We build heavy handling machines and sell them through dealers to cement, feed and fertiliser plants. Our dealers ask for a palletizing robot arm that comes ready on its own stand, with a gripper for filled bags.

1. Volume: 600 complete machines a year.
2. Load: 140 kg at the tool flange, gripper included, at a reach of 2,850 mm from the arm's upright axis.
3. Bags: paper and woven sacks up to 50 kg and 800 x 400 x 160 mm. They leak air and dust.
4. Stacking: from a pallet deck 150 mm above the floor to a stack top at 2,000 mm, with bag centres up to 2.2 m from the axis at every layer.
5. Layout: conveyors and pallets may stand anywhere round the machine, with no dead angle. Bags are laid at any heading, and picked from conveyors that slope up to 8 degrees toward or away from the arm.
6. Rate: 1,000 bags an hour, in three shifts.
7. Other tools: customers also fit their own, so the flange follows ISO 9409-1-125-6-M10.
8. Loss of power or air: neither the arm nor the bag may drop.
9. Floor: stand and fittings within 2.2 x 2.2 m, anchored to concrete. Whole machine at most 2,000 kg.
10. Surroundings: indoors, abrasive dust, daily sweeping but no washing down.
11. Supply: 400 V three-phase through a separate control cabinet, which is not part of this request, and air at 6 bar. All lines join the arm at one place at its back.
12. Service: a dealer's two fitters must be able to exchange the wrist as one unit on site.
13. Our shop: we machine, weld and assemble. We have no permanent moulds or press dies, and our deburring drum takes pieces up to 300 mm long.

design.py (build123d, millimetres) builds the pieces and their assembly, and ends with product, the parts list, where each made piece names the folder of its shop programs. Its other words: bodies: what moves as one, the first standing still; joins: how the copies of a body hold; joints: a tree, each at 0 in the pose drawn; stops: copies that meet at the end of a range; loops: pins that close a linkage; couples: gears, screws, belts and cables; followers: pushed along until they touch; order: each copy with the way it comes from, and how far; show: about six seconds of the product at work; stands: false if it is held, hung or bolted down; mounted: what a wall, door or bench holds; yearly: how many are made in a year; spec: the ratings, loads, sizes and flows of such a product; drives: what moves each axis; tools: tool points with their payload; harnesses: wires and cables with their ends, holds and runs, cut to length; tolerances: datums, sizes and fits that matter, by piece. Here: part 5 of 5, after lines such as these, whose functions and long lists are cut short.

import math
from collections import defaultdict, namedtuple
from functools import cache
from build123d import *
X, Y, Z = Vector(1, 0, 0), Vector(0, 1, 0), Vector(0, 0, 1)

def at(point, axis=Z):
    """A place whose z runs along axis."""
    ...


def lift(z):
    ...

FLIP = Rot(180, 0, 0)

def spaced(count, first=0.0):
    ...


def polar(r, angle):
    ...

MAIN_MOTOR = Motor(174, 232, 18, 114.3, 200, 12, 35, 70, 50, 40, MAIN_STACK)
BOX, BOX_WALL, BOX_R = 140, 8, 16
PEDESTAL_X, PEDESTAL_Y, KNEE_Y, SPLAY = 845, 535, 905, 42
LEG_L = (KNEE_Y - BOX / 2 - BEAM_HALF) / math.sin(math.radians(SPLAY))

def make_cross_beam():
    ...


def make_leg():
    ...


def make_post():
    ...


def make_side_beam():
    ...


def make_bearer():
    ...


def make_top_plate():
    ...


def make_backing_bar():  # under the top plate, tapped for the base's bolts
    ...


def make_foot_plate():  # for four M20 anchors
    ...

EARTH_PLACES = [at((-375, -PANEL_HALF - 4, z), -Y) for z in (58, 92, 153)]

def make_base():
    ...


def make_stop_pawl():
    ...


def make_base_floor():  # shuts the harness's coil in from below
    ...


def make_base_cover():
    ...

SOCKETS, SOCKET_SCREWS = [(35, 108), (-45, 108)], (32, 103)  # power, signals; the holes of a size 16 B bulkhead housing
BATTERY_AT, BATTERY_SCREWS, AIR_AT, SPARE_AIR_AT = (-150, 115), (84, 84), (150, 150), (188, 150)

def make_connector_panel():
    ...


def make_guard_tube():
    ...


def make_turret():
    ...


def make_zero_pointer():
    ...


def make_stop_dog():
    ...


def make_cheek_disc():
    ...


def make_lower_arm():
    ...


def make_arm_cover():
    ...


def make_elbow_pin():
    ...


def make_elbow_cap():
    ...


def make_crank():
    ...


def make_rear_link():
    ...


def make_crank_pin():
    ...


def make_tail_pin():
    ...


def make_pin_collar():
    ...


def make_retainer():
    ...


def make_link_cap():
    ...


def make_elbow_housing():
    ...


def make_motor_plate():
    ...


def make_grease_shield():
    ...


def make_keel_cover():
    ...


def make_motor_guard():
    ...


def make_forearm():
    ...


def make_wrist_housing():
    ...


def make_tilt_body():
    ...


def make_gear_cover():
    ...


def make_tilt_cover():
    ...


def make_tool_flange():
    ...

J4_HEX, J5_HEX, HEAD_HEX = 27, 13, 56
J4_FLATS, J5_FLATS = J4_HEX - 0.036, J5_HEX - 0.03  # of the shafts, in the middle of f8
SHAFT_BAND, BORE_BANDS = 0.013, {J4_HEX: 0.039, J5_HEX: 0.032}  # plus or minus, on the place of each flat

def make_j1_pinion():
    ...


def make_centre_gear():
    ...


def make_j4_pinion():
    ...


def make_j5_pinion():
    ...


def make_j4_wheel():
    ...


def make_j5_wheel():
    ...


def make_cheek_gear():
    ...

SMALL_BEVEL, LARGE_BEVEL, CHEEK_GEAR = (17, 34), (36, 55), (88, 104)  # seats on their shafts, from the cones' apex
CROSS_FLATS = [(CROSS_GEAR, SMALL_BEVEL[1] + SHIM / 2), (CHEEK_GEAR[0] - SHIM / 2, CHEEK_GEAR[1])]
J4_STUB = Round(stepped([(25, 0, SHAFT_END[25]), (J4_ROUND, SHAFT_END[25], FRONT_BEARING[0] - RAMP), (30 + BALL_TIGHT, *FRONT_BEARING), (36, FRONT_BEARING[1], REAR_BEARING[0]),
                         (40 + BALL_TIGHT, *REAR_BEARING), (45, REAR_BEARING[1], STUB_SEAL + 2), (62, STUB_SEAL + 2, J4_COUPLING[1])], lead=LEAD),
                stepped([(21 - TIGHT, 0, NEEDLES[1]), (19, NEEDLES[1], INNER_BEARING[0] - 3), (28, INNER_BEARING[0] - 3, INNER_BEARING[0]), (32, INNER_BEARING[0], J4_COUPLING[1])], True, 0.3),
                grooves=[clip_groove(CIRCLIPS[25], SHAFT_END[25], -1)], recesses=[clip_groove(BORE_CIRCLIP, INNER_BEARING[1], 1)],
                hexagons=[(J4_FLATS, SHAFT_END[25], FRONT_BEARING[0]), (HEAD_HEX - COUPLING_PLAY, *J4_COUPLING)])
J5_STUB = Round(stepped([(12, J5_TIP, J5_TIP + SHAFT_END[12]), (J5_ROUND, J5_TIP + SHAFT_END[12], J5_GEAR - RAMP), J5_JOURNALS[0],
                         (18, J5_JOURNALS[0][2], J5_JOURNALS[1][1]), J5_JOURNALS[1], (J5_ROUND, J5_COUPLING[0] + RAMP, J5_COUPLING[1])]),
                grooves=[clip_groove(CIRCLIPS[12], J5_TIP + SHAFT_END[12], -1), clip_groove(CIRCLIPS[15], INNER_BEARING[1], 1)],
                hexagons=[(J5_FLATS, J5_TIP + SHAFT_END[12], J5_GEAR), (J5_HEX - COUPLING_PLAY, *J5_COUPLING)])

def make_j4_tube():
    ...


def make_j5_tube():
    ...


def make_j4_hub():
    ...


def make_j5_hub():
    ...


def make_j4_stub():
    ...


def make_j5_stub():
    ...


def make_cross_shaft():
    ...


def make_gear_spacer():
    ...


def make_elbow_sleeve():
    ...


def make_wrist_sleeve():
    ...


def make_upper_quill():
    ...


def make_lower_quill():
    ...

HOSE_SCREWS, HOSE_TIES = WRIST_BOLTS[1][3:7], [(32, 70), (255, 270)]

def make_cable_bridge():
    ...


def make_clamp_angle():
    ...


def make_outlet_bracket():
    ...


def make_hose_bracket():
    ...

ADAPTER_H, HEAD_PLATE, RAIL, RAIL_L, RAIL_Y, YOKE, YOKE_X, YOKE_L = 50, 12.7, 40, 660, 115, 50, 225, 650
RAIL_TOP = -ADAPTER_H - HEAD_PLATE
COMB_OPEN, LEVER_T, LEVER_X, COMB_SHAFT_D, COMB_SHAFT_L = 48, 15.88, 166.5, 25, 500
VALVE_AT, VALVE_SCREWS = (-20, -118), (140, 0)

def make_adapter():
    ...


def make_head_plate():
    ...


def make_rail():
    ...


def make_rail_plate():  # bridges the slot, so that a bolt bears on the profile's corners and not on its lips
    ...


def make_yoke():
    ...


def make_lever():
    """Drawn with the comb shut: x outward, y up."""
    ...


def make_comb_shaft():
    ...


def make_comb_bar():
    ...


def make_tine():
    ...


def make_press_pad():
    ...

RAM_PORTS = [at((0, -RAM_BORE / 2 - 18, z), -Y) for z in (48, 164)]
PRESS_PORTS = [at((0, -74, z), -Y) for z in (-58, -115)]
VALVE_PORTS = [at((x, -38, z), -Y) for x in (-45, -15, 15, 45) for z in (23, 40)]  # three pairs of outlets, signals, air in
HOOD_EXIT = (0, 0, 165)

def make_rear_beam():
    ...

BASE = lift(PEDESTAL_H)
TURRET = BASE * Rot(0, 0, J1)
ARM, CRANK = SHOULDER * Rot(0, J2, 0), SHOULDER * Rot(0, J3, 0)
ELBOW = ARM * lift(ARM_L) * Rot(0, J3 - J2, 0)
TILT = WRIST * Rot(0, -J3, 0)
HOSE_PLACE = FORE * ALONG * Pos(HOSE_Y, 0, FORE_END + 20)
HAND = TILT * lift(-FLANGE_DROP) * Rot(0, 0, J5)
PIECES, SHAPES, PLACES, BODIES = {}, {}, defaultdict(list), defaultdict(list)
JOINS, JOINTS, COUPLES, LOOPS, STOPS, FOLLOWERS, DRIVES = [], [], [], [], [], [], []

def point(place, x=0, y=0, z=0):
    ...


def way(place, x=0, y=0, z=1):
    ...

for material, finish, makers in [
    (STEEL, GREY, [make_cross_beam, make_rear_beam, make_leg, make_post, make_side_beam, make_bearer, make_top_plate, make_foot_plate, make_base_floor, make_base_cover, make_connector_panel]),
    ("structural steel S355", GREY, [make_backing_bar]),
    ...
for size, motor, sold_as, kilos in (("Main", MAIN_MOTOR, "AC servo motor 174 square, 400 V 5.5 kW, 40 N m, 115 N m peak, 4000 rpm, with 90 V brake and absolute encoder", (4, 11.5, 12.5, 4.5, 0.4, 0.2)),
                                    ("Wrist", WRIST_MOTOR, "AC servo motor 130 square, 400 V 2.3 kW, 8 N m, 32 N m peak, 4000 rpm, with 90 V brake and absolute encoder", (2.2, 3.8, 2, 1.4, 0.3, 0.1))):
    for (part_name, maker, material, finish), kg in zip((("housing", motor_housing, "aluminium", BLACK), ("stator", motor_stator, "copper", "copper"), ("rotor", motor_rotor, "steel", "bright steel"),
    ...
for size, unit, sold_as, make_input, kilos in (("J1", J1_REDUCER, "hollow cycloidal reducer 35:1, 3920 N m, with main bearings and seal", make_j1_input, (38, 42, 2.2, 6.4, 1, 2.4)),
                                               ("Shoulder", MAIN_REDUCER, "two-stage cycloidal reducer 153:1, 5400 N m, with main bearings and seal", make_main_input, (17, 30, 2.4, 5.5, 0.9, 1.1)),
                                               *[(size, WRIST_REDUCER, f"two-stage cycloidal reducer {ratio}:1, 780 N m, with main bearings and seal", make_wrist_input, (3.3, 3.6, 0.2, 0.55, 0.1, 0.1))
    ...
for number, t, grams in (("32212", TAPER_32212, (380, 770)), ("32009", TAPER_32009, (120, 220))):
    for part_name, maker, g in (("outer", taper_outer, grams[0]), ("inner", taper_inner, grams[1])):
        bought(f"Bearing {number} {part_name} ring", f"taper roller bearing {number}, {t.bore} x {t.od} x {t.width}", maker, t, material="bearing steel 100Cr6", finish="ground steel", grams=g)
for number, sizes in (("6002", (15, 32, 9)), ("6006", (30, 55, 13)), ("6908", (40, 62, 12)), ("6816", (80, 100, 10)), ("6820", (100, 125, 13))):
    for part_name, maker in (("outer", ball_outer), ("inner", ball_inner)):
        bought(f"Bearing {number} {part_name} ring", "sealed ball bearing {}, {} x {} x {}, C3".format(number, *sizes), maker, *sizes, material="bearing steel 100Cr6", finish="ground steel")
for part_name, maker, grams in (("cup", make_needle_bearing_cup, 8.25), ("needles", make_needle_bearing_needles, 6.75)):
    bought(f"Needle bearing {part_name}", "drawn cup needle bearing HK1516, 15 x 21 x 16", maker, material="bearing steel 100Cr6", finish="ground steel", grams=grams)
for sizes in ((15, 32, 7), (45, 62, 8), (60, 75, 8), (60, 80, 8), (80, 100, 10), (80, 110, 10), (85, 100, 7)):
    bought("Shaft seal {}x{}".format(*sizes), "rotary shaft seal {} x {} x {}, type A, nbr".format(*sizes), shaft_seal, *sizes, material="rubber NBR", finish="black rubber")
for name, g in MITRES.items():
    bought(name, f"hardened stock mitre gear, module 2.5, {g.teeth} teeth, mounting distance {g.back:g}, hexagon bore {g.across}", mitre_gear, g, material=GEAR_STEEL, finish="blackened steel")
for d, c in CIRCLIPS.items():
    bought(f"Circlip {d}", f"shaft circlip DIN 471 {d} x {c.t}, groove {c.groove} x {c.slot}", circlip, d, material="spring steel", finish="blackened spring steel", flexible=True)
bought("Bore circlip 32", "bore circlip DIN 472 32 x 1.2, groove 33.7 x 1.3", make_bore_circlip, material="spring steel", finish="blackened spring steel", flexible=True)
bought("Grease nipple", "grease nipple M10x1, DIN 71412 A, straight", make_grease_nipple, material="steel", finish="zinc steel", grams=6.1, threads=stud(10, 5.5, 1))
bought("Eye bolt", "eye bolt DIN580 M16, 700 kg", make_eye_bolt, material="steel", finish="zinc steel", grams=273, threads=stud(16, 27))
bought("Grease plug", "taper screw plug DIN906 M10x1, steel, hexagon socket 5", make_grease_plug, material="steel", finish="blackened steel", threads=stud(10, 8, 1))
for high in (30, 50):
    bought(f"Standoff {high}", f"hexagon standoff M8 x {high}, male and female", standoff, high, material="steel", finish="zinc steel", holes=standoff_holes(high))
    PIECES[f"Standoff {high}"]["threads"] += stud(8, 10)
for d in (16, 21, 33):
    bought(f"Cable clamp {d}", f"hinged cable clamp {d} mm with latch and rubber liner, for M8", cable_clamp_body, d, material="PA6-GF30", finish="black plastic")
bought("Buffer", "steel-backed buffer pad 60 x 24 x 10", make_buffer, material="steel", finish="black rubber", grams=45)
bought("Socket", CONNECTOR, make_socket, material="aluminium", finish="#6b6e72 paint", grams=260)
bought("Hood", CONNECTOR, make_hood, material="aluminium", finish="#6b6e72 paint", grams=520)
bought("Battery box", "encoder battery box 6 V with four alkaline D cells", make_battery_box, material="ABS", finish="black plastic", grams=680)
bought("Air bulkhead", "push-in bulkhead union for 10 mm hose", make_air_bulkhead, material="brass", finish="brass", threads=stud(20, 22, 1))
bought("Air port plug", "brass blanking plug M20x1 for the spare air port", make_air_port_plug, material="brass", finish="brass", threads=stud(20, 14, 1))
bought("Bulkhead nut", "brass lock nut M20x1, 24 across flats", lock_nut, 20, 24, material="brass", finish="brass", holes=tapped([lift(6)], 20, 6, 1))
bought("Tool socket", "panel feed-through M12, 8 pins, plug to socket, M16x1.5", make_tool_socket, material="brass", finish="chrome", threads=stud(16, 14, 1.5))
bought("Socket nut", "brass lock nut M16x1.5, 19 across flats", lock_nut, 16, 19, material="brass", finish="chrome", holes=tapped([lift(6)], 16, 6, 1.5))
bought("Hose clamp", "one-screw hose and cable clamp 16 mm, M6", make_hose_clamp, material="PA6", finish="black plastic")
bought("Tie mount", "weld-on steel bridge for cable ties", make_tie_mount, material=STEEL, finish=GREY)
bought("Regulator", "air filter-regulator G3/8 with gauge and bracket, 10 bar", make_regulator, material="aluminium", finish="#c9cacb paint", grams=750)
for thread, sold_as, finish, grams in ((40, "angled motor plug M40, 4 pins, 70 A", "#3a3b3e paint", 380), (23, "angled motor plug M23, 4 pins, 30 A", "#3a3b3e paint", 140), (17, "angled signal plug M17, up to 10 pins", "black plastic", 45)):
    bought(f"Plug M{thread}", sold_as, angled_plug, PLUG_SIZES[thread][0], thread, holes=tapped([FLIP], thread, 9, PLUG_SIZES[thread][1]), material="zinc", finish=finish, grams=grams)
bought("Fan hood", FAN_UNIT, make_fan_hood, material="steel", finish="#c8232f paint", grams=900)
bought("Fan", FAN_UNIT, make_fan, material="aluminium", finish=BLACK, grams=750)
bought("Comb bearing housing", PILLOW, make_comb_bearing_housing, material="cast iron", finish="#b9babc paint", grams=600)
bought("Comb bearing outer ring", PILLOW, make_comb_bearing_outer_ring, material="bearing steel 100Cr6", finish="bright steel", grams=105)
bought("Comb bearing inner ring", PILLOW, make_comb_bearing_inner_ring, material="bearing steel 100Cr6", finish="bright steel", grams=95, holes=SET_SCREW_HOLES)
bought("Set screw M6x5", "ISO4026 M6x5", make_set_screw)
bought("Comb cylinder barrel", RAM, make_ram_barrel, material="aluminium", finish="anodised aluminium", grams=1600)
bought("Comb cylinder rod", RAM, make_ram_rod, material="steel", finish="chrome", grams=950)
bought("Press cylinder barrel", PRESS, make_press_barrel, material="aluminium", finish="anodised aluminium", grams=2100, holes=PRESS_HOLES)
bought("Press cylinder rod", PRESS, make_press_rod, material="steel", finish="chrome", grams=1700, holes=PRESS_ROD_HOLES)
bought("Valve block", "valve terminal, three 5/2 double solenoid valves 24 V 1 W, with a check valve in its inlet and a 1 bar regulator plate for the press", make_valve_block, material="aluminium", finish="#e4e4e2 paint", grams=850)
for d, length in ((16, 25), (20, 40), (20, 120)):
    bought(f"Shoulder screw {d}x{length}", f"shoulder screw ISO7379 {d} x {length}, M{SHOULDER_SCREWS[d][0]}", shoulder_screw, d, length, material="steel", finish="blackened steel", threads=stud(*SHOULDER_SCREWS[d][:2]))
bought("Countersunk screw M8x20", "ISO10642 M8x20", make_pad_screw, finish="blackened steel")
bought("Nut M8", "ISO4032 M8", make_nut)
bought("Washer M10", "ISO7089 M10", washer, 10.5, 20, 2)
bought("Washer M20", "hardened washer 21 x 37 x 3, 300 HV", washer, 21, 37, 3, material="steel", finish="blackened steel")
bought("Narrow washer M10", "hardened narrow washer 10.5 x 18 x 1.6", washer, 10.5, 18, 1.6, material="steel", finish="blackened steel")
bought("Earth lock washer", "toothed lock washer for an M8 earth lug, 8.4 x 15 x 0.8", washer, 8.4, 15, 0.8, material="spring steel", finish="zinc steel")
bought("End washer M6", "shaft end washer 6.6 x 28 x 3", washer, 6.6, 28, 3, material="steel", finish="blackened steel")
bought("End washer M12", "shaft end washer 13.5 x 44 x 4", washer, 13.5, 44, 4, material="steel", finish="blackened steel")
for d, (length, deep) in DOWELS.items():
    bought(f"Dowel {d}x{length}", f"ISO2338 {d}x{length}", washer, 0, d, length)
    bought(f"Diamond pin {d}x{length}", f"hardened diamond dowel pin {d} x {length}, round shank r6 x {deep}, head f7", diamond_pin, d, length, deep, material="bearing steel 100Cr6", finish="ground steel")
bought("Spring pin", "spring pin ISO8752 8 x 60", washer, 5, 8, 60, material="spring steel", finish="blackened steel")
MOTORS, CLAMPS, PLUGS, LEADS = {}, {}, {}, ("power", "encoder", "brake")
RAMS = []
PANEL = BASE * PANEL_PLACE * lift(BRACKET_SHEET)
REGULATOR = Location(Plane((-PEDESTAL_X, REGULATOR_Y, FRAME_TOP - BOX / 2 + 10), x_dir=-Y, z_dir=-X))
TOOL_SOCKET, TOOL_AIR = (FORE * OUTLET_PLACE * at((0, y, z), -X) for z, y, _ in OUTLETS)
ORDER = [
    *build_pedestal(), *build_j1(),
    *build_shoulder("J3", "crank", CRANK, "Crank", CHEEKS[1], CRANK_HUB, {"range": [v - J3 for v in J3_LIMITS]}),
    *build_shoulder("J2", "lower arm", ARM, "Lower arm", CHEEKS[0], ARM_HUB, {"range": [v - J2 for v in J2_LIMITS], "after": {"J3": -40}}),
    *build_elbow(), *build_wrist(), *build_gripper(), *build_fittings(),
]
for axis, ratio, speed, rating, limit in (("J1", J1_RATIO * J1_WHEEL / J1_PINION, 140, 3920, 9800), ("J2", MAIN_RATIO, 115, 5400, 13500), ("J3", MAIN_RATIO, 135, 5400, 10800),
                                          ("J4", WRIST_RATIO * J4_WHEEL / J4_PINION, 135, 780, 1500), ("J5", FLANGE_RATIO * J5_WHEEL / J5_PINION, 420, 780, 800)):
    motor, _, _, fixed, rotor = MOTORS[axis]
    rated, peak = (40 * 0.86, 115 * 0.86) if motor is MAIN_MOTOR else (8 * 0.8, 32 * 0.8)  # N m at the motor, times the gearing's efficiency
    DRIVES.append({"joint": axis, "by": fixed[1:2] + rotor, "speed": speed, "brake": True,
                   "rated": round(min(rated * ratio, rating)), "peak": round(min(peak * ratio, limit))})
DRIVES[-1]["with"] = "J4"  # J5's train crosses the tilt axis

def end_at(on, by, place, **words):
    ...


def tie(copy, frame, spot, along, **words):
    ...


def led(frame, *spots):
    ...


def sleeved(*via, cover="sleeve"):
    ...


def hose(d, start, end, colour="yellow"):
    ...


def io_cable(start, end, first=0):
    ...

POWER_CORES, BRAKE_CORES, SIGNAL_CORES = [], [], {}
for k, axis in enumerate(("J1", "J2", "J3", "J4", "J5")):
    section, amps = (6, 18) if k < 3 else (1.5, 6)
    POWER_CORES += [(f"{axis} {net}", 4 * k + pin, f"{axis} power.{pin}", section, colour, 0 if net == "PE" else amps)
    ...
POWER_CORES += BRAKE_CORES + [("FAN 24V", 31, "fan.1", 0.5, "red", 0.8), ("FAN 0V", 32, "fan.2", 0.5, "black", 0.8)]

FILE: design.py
VALVES = HAND * Pos(*VALVE_AT, -ADAPTER_H)
LEAD_LENGTHS = {"J1": (180, 255, 130), "J2": (170, 265, 210), "J3": (190, 240, 165)}

ARM_HARNESS = {
    "name": "Arm",
    "after": "Hose clamp-2",
    "ends": {
        **PLUGS,
        **{name: end_at(f"Socket-{k + 1}", "heavy-duty 32", PANEL * Pos(*SOCKETS[k], -12) * FLIP, row=[0, 0, 1], keyed="coding pins") for k, name in enumerate(("power", "signals"))},
        "battery": end_at("Battery box-1", "Micro-Fit 2x5", PANEL * Pos(*BATTERY_AT, -62) * FLIP, row=[0, 0, 1]),
        "air": end_at("Air bulkhead-2", "fitting", PANEL * Pos(*AIR_AT, -22) * FLIP),
        "fan": end_at("Fan-1", "lead", MOTORS["J1"][2] * Rot(0, 0, 50) * at((85, 0, -MAIN_MOTOR.length - 72), X)),
        "tool": end_at("Tool socket-1", "M12 8", TOOL_SOCKET * lift(-26) * FLIP),
        "tool air": end_at("Air bulkhead-1", "fitting", TOOL_AIR * lift(-22) * FLIP),
    },
    "holds": {
        **{name: CLAMPS[name] for name in ("base", "bridge", "hub", "crotch", "elbow", "tail", "clamp 1")},
        "J1": {"at": point(TURRET, -232, 15, 520), "along": [0, 0, 1]},
        "J2": {"at": point(TURRET, 135, -325, 520), "along": way(TURRET, 0.5, -0.7, 0.5)},
        "J3": {"at": point(TURRET, 135, 325, 520), "along": way(TURRET, 0.5, 0.7, 0.5)},
        "guard": tie("Motor guard-1", ELBOW, (-378, -85, 118), (-0.3, 0, 1)),
    },
    "runs": [
        ["power", 160, "base"], ["signals", 165, "base"], sleeved("battery", 230, "base"), ["air", 260, "base"],
        ["base", 1250, *led(BASE, (-200, 30, 70), (-90, 125, 50), (60, 125, 45), (145, 10, 45), (95, -110, 45), (10, -85, 55), (0, 0, 150), (0, 0, 330)), "bridge"],
        sleeved("bridge", 400, *led(TURRET, (-40, 15, 535), (-120, 50, 480), (-200, 35, 460)), "J1"),
        *[sleeved("bridge", 430, *led(TURRET, (35, s * 60, 530), (90, s * 170, 495), (98, s * 256, 490)), axis) for axis, s in (("J2", -1), ("J3", 1))],
        *[sleeved(axis, length, f"{axis} {lead}") for axis, lengths in LEAD_LENGTHS.items() for lead, length in zip(LEADS, lengths)], sleeved("J1", 285, "fan"),
        sleeved("bridge", 410, *led(TURRET, (60, -14, 600)), "hub", 1040, *led(ARM, (90, 0, 260), (100, 0, 600), (70, 0, 930)), "crotch", 318, *led(ELBOW, (50, -8, -25)), "elbow",
                150, "tail", 255, *led(ELBOW, (-385, -40, 5)), "guard", cover="grey sleeve"),
        sleeved("guard", 210, *led(ELBOW, (-400, -70, 230)), "J4 power"), sleeved("guard", 185, *led(ELBOW, (-425, -60, 200)), "J4 encoder"), sleeved("guard", 290, *led(ELBOW, (-350, -20, 240)), "J4 brake"),
        sleeved("guard", 285, *led(ELBOW, (-420, 0, 230)), "J5 power"), sleeved("guard", 290, *led(ELBOW, (-440, 20, 205)), "J5 encoder"), sleeved("guard", 440, *led(ELBOW, (-430, 20, 220), (-350, 115, 240)), "J5 brake"),
        ["guard", 980, *led(ELBOW, (-380, -10, 270), (-130, 25, 268), (70, 55, 275)), "clamp 1"], ["clamp 1", 115, "tool"], ["clamp 1", 160, "tool air"],
    ],
    "wires": [[net, f"power.{pin}", to, f"{section} mm2 flex {colour}", amps] for net, pin, to, section, colour, amps in POWER_CORES]
    + [[f"{lead[:2]} {net}", f"battery.{2 * k + j + 1}", f"{lead}.{5 + j}", f"0.25 mm2 flex {colour}", 0.001] for k, lead in enumerate(SIGNAL_CORES) for j, (net, colour) in enumerate((("6V", "orange"), ("6V return", "grey")))],
    "cables": [*[{"kind": "4x0.25 screened twisted-pair robot cable", "d": 5.3, "from": "signals", "to": lead, "cores": cores} for lead, cores in SIGNAL_CORES.items()],
               io_cable("signals", "tool", 20), hose(10, "air", "tool air")],
}

TOOL_HARNESS = {
    "name": "Gripper lines",
    "ends": {
        "tool": end_at("Tool socket-1", "M12 8", TOOL_SOCKET * lift(18)), "tool air": end_at("Air bulkhead-1", "fitting", TOOL_AIR * lift(24)),
        "valve plug": end_at("Valve block-1", "M12 8", VALVES * VALVE_PORTS[6]), "valve air": end_at("Valve block-1", "fitting", VALVES * VALVE_PORTS[7]),
    },
    "holds": {**{name: CLAMPS[name] for name in ("clamp 2", "wrist", "hand")}, **{name: tie("Hose bracket-1", HOSE_PLACE, (-7.5, v, w), (0, 7, 4)) for name, (w, v) in zip(("bar", "tip"), HOSE_TIES)}},
    "runs": [
        ["tool", 530, "clamp 2"], ["tool air", 565, "clamp 2"],
        ["clamp 2", 1255, *led(ELBOW, (1340, 95, 190), (1385, 120, 30), (1403, 110, -150), (1460, 40, -200), (1480, -60, -110), (1490, -105, 60)), "bar", 315, "tip",
         880, *led(TILT, (420, -90, 55), (465, -40, -60), (310, -5, -140)), "wrist",
         1400, *led(TILT, *[(*polar(r, -a), z) for r, a, z in ((234, 100, -130), (314, 150, -120), (333, 200, -120), (300, 250, -130), (228, 300, -155))]), "hand"],  # one loose turn round J5
        ["hand", 465, *led(HAND, (180, -200, -20), (70, -270, -27)), "valve plug"], ["hand", 420, *led(HAND, (180, -170, 0), (70, -230, -10)), "valve air"],
    ],
    "cables": [io_cable("tool", "valve plug"), hose(10, "tool air", "valve air")],
}

SUPPLY_HARNESS = {
    "name": "Cabinet cables",
    "ends": {
        **{name: end_at(f"Socket-{k + 1}", "heavy-duty 32", PANEL * Pos(*SOCKETS[k]) * Pos(HOOD_EXIT), drawn=f"Hood-{k + 1}", keyed="coding pins") for k, name in enumerate(("power", "signals"))},
        "earth": {"on": "Base-1", "by": "ring M8", "at": point(BASE * EARTH_PLACES[0]), "out": [-1, 0, 0], "row": [0, -1, 0]},
        "cabinet": {"by": "open", "at": [BOX / 2 - PEDESTAL_X, -KNEE_Y - 420, 22], "out": [0, 1, 0]},
    },
    "holds": {"leg": tie("Tie mount-1", PLACES["Tie mount"][0], (0, 0, 29), X), "post": tie("Tie mount-2", PLACES["Tie mount"][1], (0, 0, 29), X)},
    "runs": [["power", 835, *led(BASE, (-770, -150, 50), (-775, -430, 25)), "leg"], ["signals", 905, *led(BASE, (-800, -60, 50), (-790, -430, 25)), "leg"],
             ["earth", 745, *led(BASE, (-560, -290, 30), (-750, -460, 30)), "leg"], ["leg", 760, *led(PLACES["Leg"][1], (LEG_L / 2 + 30, 0, BOX / 2 + 30)), "post", 865, "cabinet"]],
    "wires": [["PE", "earth.1", "cabinet.1", "6 mm2 green-yellow", 0]],
    "cables": [{"kind": "ready-made motor and brake cable", "d": 24, "from": "power", "to": "cabinet"}, {"kind": "ready-made screened encoder cable", "d": 15, "from": "signals", "to": "cabinet"}],
}
REGULATOR_IN, REGULATOR_OUT = (REGULATOR * at((x, -36, 45), -Y) for x in (-41, 41))
HARNESSES = [
    ARM_HARNESS, TOOL_HARNESS, SUPPLY_HARNESS,
    {"name": "Shop air", "ends": {"in": end_at("Regulator-1", "fitting", REGULATOR_IN), "main": {"by": "open", "at": [-PEDESTAL_X - 20, KNEE_Y + 420, 30], "out": [0, -1, 0.5]}},
     "holds": {"leg": tie("Tie mount-3", PLACES["Tie mount"][2], (0, 0, 15), X)},
     "runs": [["in", 1255, *led(BASE, (-890, -300, -240), (-890, 50, -230), (-875, 450, -130)), "leg", 1355, "main"]], "cables": [hose(10, "main", "in", "white")]},
    {"name": "Robot air", "ends": {"out": end_at("Regulator-1", "fitting", REGULATOR_OUT), "panel": end_at("Air bulkhead-2", "fitting", PANEL * Pos(*AIR_AT, 24))},
     "runs": [["out", 1495, *led(BASE, (-920, -420, -270), (-960, -205, -349), (-990, -34, -267), (-980, -68, -92), (-900, -199, 20), (-760, -240, 85), (-620, -180, 140)), "panel"]], "cables": [hose(10, "out", "panel")]},
]
GRIPPER_HOSES = [  # cylinder, its port, the hose's length and way
    (RAMS[1][0][0], RAMS[1][1] * RAM_PORTS[1], 330, [(-110, -220, -15), (-154, -150, 15)]),
    (RAMS[1][0][0], RAMS[1][1] * RAM_PORTS[0], 520, [(-140, -235, 0), (-210, -130, 15), (-175, -10, 15)]),
    ("Press cylinder barrel-1", HAND * lift(RAIL_TOP) * PRESS_PORTS[0] * lift(16), 265, [(-25, -215, -70), (-5, -160, -122)]),
    ("Press cylinder barrel-1", HAND * lift(RAIL_TOP) * PRESS_PORTS[1] * lift(16), 385, [(-35, -245, -70), (-15, -185, -160)]),
    (RAMS[0][0][0], RAMS[0][1] * RAM_PORTS[0], 620, [(70, -240, -40), (240, -190, -25), (215, -75, 0)]),
    (RAMS[0][0][0], RAMS[0][1] * RAM_PORTS[1], 810, [(90, -250, -25), (310, -170, -25), (250, 40, 0)]),
]
HARNESSES += [{"name": f"Gripper hose {k + 1}", "ends": {"valve": end_at("Valve block-1", "fitting", VALVES * VALVE_PORTS[k]), "cylinder": end_at(on, "fitting", port)},
               "runs": [["valve", length, *led(HAND, *spots), "cylinder"]], "cables": [hose(8, "valve", "cylinder")]} for k, (on, port, length, spots) in enumerate(GRIPPER_HOSES)]


def held_flats(across, band, *lengths):
    """All six flats of a hexagon, in the middle of each length (z0, z1)."""
    return {"features": [{"at": point(Rot(0, 0, a), across / 2, 0, sum(z) / 2), "place": band} for z in lengths for a in spaced(6, 30)]}


# The shafts' flats are finished from one zero and gauged; the mitre gears come with their bores sized after hardening, and must pass a go gauge of the nominal size
TOLERANCES = {
    "J4 stub": held_flats(J4_FLATS, SHAFT_BAND, J4_STUB.hexagons[0][1:]),
    "J5 stub": held_flats(J5_FLATS, SHAFT_BAND, J5_STUB.hexagons[0][1:]),
    "Cross shaft": held_flats(J5_FLATS, SHAFT_BAND, *CROSS_FLATS),
    **{name: held_flats(across, BORE_BANDS[across], seat) for name, across, seat in (("Small mitre gear", J5_HEX, SMALL_BEVEL), ("Large mitre gear", J4_HEX, LARGE_BEVEL))},
}


def copies(piece, shape=None):
    shape = shape or SHAPES[piece]()
    return [place * shape for place in PLACES[piece]]


if __name__ == "__main__":
    assembly = Compound(children=[
        *copies("Cross beam", make_cross_beam()),  # Cross beam
        *copies("Rear beam", make_rear_beam()),  # Rear beam
        *copies("Leg", make_leg()),  # Leg
        *copies("Post", make_post()),  # Post
        *copies("Side beam", make_side_beam()),  # Side beam
        *copies("Bearer", make_bearer()),  # Bearer
        *copies("Top plate", make_top_plate()),  # Top plate
        *copies("Foot plate", make_foot_plate()),  # Foot plate
        *copies("Base floor", make_base_floor()),  # Base floor
        *copies("Base cover", make_base_cover()),  # Base cover
        *copies("Connector panel", make_connector_panel()),  # Connector panel
        *copies("Backing bar", make_backing_bar()),  # Backing bar
        *copies("Stop pawl", make_stop_pawl()),  # Stop pawl
        *copies("Base", make_base()),  # Base
        *copies("Turret", make_turret()),  # Turret
        *copies("Cheek disc", make_cheek_disc()),  # Cheek disc
        *copies("Lower arm", make_lower_arm()),  # Lower arm
        *copies("Crank", make_crank()),  # Crank
        *copies("Rear link", make_rear_link()),  # Rear link
        *copies("Elbow housing", make_elbow_housing()),  # Elbow housing
        *copies("Wrist housing", make_wrist_housing()),  # Wrist housing
        *copies("Tilt body", make_tilt_body()),  # Tilt body
        *copies("Tilt cover", make_tilt_cover()),  # Tilt cover
        *copies("Forearm", make_forearm()),  # Forearm
        *copies("Arm cover", make_arm_cover()),  # Arm cover
        *copies("Motor plate", make_motor_plate()),  # Motor plate
        *copies("Keel cover", make_keel_cover()),  # Keel cover
        *copies("Motor guard", make_motor_guard()),  # Motor guard
        *copies("Gear cover", make_gear_cover()),  # Gear cover
        *copies("Outlet bracket", make_outlet_bracket()),  # Outlet bracket
        *copies("Zero pointer", make_zero_pointer()),  # Zero pointer
        *copies("Elbow cap", make_elbow_cap()),  # Elbow cap
        *copies("Link cap", make_link_cap()),  # Link cap
        *copies("Cable bridge", make_cable_bridge()),  # Cable bridge
        *copies("Clamp angle", make_clamp_angle()),  # Clamp angle
        *copies("Hose bracket", make_hose_bracket()),  # Hose bracket
        *copies("Elbow pin", make_elbow_pin()),  # Elbow pin
        *copies("Crank pin", make_crank_pin()),  # Crank pin
        *copies("Tail pin", make_tail_pin()),  # Tail pin
        *copies("Pin collar", make_pin_collar()),  # Pin collar
        *copies("Retainer", make_retainer()),  # Retainer
        *copies("Tool flange", make_tool_flange()),  # Tool flange
        *copies("Stop dog", make_stop_dog()),  # Stop dog
        *copies("Guard tube", make_guard_tube()),  # Guard tube
        *copies("Elbow sleeve", make_elbow_sleeve()),  # Elbow sleeve
        *copies("Wrist sleeve", make_wrist_sleeve()),  # Wrist sleeve
        *copies("Upper quill", make_upper_quill()),  # Upper quill
        *copies("Lower quill", make_lower_quill()),  # Lower quill
        *copies("J1 pinion", make_j1_pinion()),  # J1 pinion
        *copies("Centre gear", make_centre_gear()),  # Centre gear
        *copies("J4 pinion", make_j4_pinion()),  # J4 pinion
        *copies("J5 pinion", make_j5_pinion()),  # J5 pinion
        *copies("J4 wheel", make_j4_wheel()),  # J4 wheel
        *copies("J5 wheel", make_j5_wheel()),  # J5 wheel
        *copies("Cheek gear", make_cheek_gear()),  # Cheek gear
        *copies("J5 stub", make_j5_stub()),  # J5 stub
        *copies("J4 tube", make_j4_tube()),  # J4 tube
        *copies("J5 tube", make_j5_tube()),  # J5 tube
        *copies("J4 hub", make_j4_hub()),  # J4 hub
        *copies("J5 hub", make_j5_hub()),  # J5 hub
        *copies("Cross shaft", make_cross_shaft()),  # Cross shaft
        *copies("J4 stub", make_j4_stub()),  # J4 stub
        *copies("Adapter", make_adapter()),  # Adapter
        *copies("Head plate", make_head_plate()),  # Head plate
        *copies("Yoke", make_yoke()),  # Yoke
        *copies("Rail", make_rail()),  # Rail
        *copies("Press pad", make_press_pad()),  # Press pad
        *copies("Lever", make_lever()),  # Lever
        *copies("Comb shaft", make_comb_shaft()),  # Comb shaft
        *copies("Comb bar", make_comb_bar()),  # Comb bar
        *copies("Tine", make_tine()),  # Tine
        *copies("Gear spacer", make_gear_spacer()),  # Gear spacer
        *copies("Grease shield", make_grease_shield()),  # Grease shield
        *copies("Rail plate", make_rail_plate()),  # Rail plate
        *copies("Main motor housing"),  # Main motor housing
        *copies("Main motor stator"),  # Main motor stator
        *copies("Main motor rotor"),  # Main motor rotor
        *copies("Main motor brake"),  # Main motor brake
        *copies("Main motor encoder"),  # Main motor encoder
        *copies("Main motor cap"),  # Main motor cap
        *copies("Wrist motor housing"),  # Wrist motor housing
        *copies("Wrist motor stator"),  # Wrist motor stator
        *copies("Wrist motor rotor"),  # Wrist motor rotor
        *copies("Wrist motor brake"),  # Wrist motor brake
        *copies("Wrist motor encoder"),  # Wrist motor encoder
        *copies("Wrist motor cap"),  # Wrist motor cap
        *copies("J1 reducer case"),  # J1 reducer case
        *copies("J1 reducer carrier"),  # J1 reducer carrier
        *copies("J1 reducer main bearing"),  # J1 reducer main bearing
        *copies("J1 reducer disc"),  # J1 reducer disc
        *copies("J1 reducer crankshaft"),  # J1 reducer crankshaft
        *copies("J1 reducer input"),  # J1 reducer input
        *copies("Shoulder reducer case"),  # Shoulder reducer case
        *copies("Shoulder reducer carrier"),  # Shoulder reducer carrier
        *copies("Shoulder reducer main bearing"),  # Shoulder reducer main bearing
        *copies("Shoulder reducer disc"),  # Shoulder reducer disc
        *copies("Shoulder reducer crankshaft"),  # Shoulder reducer crankshaft
        *copies("Shoulder reducer input"),  # Shoulder reducer input
        *copies("Wrist reducer case"),  # Wrist reducer case
        *copies("Wrist reducer carrier"),  # Wrist reducer carrier
        *copies("Wrist reducer main bearing"),  # Wrist reducer main bearing
        *copies("Wrist reducer disc"),  # Wrist reducer disc
        *copies("Wrist reducer crankshaft"),  # Wrist reducer crankshaft
        *copies("Wrist reducer input"),  # Wrist reducer input
        *copies("Flange reducer case"),  # Flange reducer case
        *copies("Flange reducer carrier"),  # Flange reducer carrier
        *copies("Flange reducer main bearing"),  # Flange reducer main bearing
        *copies("Flange reducer disc"),  # Flange reducer disc
        *copies("Flange reducer crankshaft"),  # Flange reducer crankshaft
        *copies("Flange reducer input"),  # Flange reducer input
        *copies("Bearing 32212 outer ring"),  # Bearing 32212 outer ring
        *copies("Bearing 32212 inner ring"),  # Bearing 32212 inner ring
        *copies("Bearing 32009 outer ring"),  # Bearing 32009 outer ring
        *copies("Bearing 32009 inner ring"),  # Bearing 32009 inner ring
        *copies("Bearing 6002 outer ring"),  # Bearing 6002 outer ring
        *copies("Bearing 6002 inner ring"),  # Bearing 6002 inner ring
        *copies("Bearing 6006 outer ring"),  # Bearing 6006 outer ring
        *copies("Bearing 6006 inner ring"),  # Bearing 6006 inner ring
        *copies("Bearing 6908 outer ring"),  # Bearing 6908 outer ring
        *copies("Bearing 6908 inner ring"),  # Bearing 6908 inner ring
        *copies("Bearing 6816 outer ring"),  # Bearing 6816 outer ring
        *copies("Bearing 6816 inner ring"),  # Bearing 6816 inner ring
        *copies("Bearing 6820 outer ring"),  # Bearing 6820 outer ring
        *copies("Bearing 6820 inner ring"),  # Bearing 6820 inner ring
        *copies("Needle bearing cup"),  # Needle bearing cup
        *copies("Needle bearing needles"),  # Needle bearing needles
        *copies("Shaft seal 15x32"),  # Shaft seal 15x32
        *copies("Shaft seal 45x62"),  # Shaft seal 45x62
        *copies("Shaft seal 60x75"),  # Shaft seal 60x75
        *copies("Shaft seal 60x80"),  # Shaft seal 60x80
        *copies("Shaft seal 80x100"),  # Shaft seal 80x100
        *copies("Shaft seal 80x110"),  # Shaft seal 80x110
        *copies("Shaft seal 85x100"),  # Shaft seal 85x100
        *copies("Small mitre gear"),  # Small mitre gear
        *copies("Flange mitre gear"),  # Flange mitre gear
        *copies("Large mitre gear"),  # Large mitre gear
        *copies("Tilt mitre gear"),  # Tilt mitre gear
        *copies("Circlip 12"),  # Circlip 12
        *copies("Circlip 15"),  # Circlip 15
        *copies("Circlip 25"),  # Circlip 25
        *copies("Bore circlip 32"),  # Bore circlip 32
        *copies("Grease nipple"),  # Grease nipple
        *copies("Eye bolt"),  # Eye bolt
        *copies("Grease plug"),  # Grease plug
        *copies("Standoff 30"),  # Standoff 30
        *copies("Standoff 50"),  # Standoff 50
        *copies("Cable clamp 16"),  # Cable clamp 16
        *copies("Cable clamp 21"),  # Cable clamp 21
        *copies("Cable clamp 33"),  # Cable clamp 33
        *copies("Buffer"),  # Buffer
        *copies("Socket"),  # Socket
        *copies("Hood"),  # Hood
        *copies("Battery box"),  # Battery box
        *copies("Air bulkhead"),  # Air bulkhead
        *copies("Air port plug"),  # Air port plug
        *copies("Bulkhead nut"),  # Bulkhead nut
        *copies("Tool socket"),  # Tool socket
        *copies("Socket nut"),  # Socket nut
        *copies("Hose clamp"),  # Hose clamp
        *copies("Tie mount"),  # Tie mount
        *copies("Regulator"),  # Regulator
        *copies("Plug M40"),  # Plug M40
        *copies("Plug M23"),  # Plug M23
        *copies("Plug M17"),  # Plug M17
        *copies("Fan hood"),  # Fan hood
        *copies("Fan"),  # Fan
        *copies("Comb bearing housing"),  # Comb bearing housing
        *copies("Comb bearing outer ring"),  # Comb bearing outer ring
        *copies("Comb bearing inner ring"),  # Comb bearing inner ring
        *copies("Set screw M6x5"),  # Set screw M6x5
        *copies("Comb cylinder barrel"),  # Comb cylinder barrel
        *copies("Comb cylinder rod"),  # Comb cylinder rod
        *copies("Press cylinder barrel"),  # Press cylinder barrel
        *copies("Press cylinder rod"),  # Press cylinder rod
        *copies("Valve block"),  # Valve block
        *copies("Shoulder screw 16x25"),  # Shoulder screw 16x25
        *copies("Shoulder screw 20x40"),  # Shoulder screw 20x40
        *copies("Shoulder screw 20x120"),  # Shoulder screw 20x120
        *copies("Countersunk screw M8x20"),  # Countersunk screw M8x20
        *copies("Nut M8"),  # Nut M8
        *copies("Washer M10"),  # Washer M10
        *copies("Washer M20"),  # Washer M20
        *copies("Narrow washer M10"),  # Narrow washer M10
        *copies("Earth lock washer"),  # Earth lock washer
        *copies("End washer M6"),  # End washer M6
        *copies("End washer M12"),  # End washer M12
        *copies("Dowel 8x30"),  # Dowel 8x30
        *copies("Dowel 10x20"),  # Dowel 10x20
        *copies("Diamond pin 8x30"),  # Diamond pin 8x30
        *copies("Diamond pin 10x20"),  # Diamond pin 10x20
        *copies("Spring pin"),  # Spring pin
        *copies("Cap screw M6x12"),  # Cap screw M6x12
        *copies("Cap screw M20x110"),  # Cap screw M20x110
        *copies("Cap screw M6x16"),  # Cap screw M6x16
        *copies("Cap screw M8x14"),  # Cap screw M8x14
        *copies("Cap screw M16x100"),  # Cap screw M16x100
        *copies("Cap screw M8x25"),  # Cap screw M8x25
        *copies("O-ring 420x3"),  # O-ring 420x3
        *copies("Cap screw M16x70"),  # Cap screw M16x70
        *copies("Cap screw M12x65"),  # Cap screw M12x65
        *copies("Cap screw M8x20"),  # Cap screw M8x20
        *copies("Cap screw M8x16"),  # Cap screw M8x16
        *copies("O-ring 114x3"),  # O-ring 114x3
        *copies("Key 10x8x50"),  # Key 10x8x50

        *copies("Cap screw M12x80"),  # Cap screw M12x80
        *copies("Cap screw M12x40"),  # Cap screw M12x40
        *copies("Cap screw M5x10"),  # Cap screw M5x10
        *copies("O-ring 310x3"),  # O-ring 310x3
        *copies("Cap screw M12x50"),  # Cap screw M12x50
        *copies("Cap screw M12x35"),  # Cap screw M12x35
        *copies("Cap screw M12x70"),  # Cap screw M12x70
        *copies("Shim 60x75"),  # Shim 60x75
        *copies("Cap screw M10x30"),  # Cap screw M10x30
        *copies("Cap screw M5x12"),  # Cap screw M5x12
        *copies("Shim 48x60"),  # Shim 48x60
        *copies("Cap screw M10x25"),  # Cap screw M10x25
        *copies("Cap screw M5x16"),  # Cap screw M5x16
        *copies("Shim 15x21"),  # Shim 15x21
        *copies("Shim 30x42"),  # Shim 30x42
        *copies("Cap screw M5x30"),  # Cap screw M5x30
        *copies("Cap screw M5x20"),  # Cap screw M5x20
        *copies("O-ring 156x3"),  # O-ring 156x3
        *copies("Cap screw M6x20"),  # Cap screw M6x20
        *copies("Cap screw M8x35"),  # Cap screw M8x35
        *copies("Cap screw M10x40"),  # Cap screw M10x40
        *copies("Cap screw M10x45"),  # Cap screw M10x45
        *copies("Cap screw M5x14"),  # Cap screw M5x14
        *copies("O-ring 110x3"),  # O-ring 110x3
        *copies("Key 6x6x32"),  # Key 6x6x32
        *copies("Cap screw M8x70"),  # Cap screw M8x70
        *copies("Cap screw M8x65"),  # Cap screw M8x65
        *copies("Cap screw M10x35"),  # Cap screw M10x35
        *copies("Cap screw M5x25"),  # Cap screw M5x25
        *copies("Cap screw M4x8"),  # Cap screw M4x8
        *copies("Cap screw M6x10"),  # Cap screw M6x10
    ])

product = {
    "name": "Five-axis bag palletizing robot, 140 kg",
    "yearly": 600,
    "pieces": PIECES,
    "bodies": BODIES,
    "joins": JOINS,
    "joints": JOINTS,
    "stops": STOPS,
    "followers": FOLLOWERS,
    "loops": LOOPS,
    "couples": COUPLES,
    "drives": DRIVES,
    "tools": [{"on": "Tool flange-1", "at": point(HAND), "payload_kg": 140}],
    "harnesses": HARNESSES,
    "order": ORDER,
    "tolerances": TOLERANCES,
    "stands": False,
    "mounted": [f"Foot plate-{k}" for k in (1, 2, 3, 4)],
    "show": [
        {"move": {"left comb": -COMB_OPEN, "right comb": -COMB_OPEN, "press": 30}, "seconds": 0.6},
        {"move": {"J2": -28, "J3": -38, "J4": 38}, "seconds": 1.2},
        {"move": {"J1": -85, "J5": 90}, "seconds": 1.3},
        {"move": {"J2": 12, "J3": -18, "J4": 18}, "seconds": 1},
        {"move": {"left comb": 0, "right comb": 0, "press": 0}, "seconds": 0.5},
        {"move": {"J1": -40, "J2": -25, "J3": -45, "J4": 45, "J5": 45}, "seconds": 1},
        {"move": {"J1": 0, "J2": 0, "J3": 0, "J4": 0, "J5": 0}, "seconds": 1.2},
    ],
    "spec": {"mates": [["Tool flange-1", "PCD 125"]], "grams": 1_780_000},
}
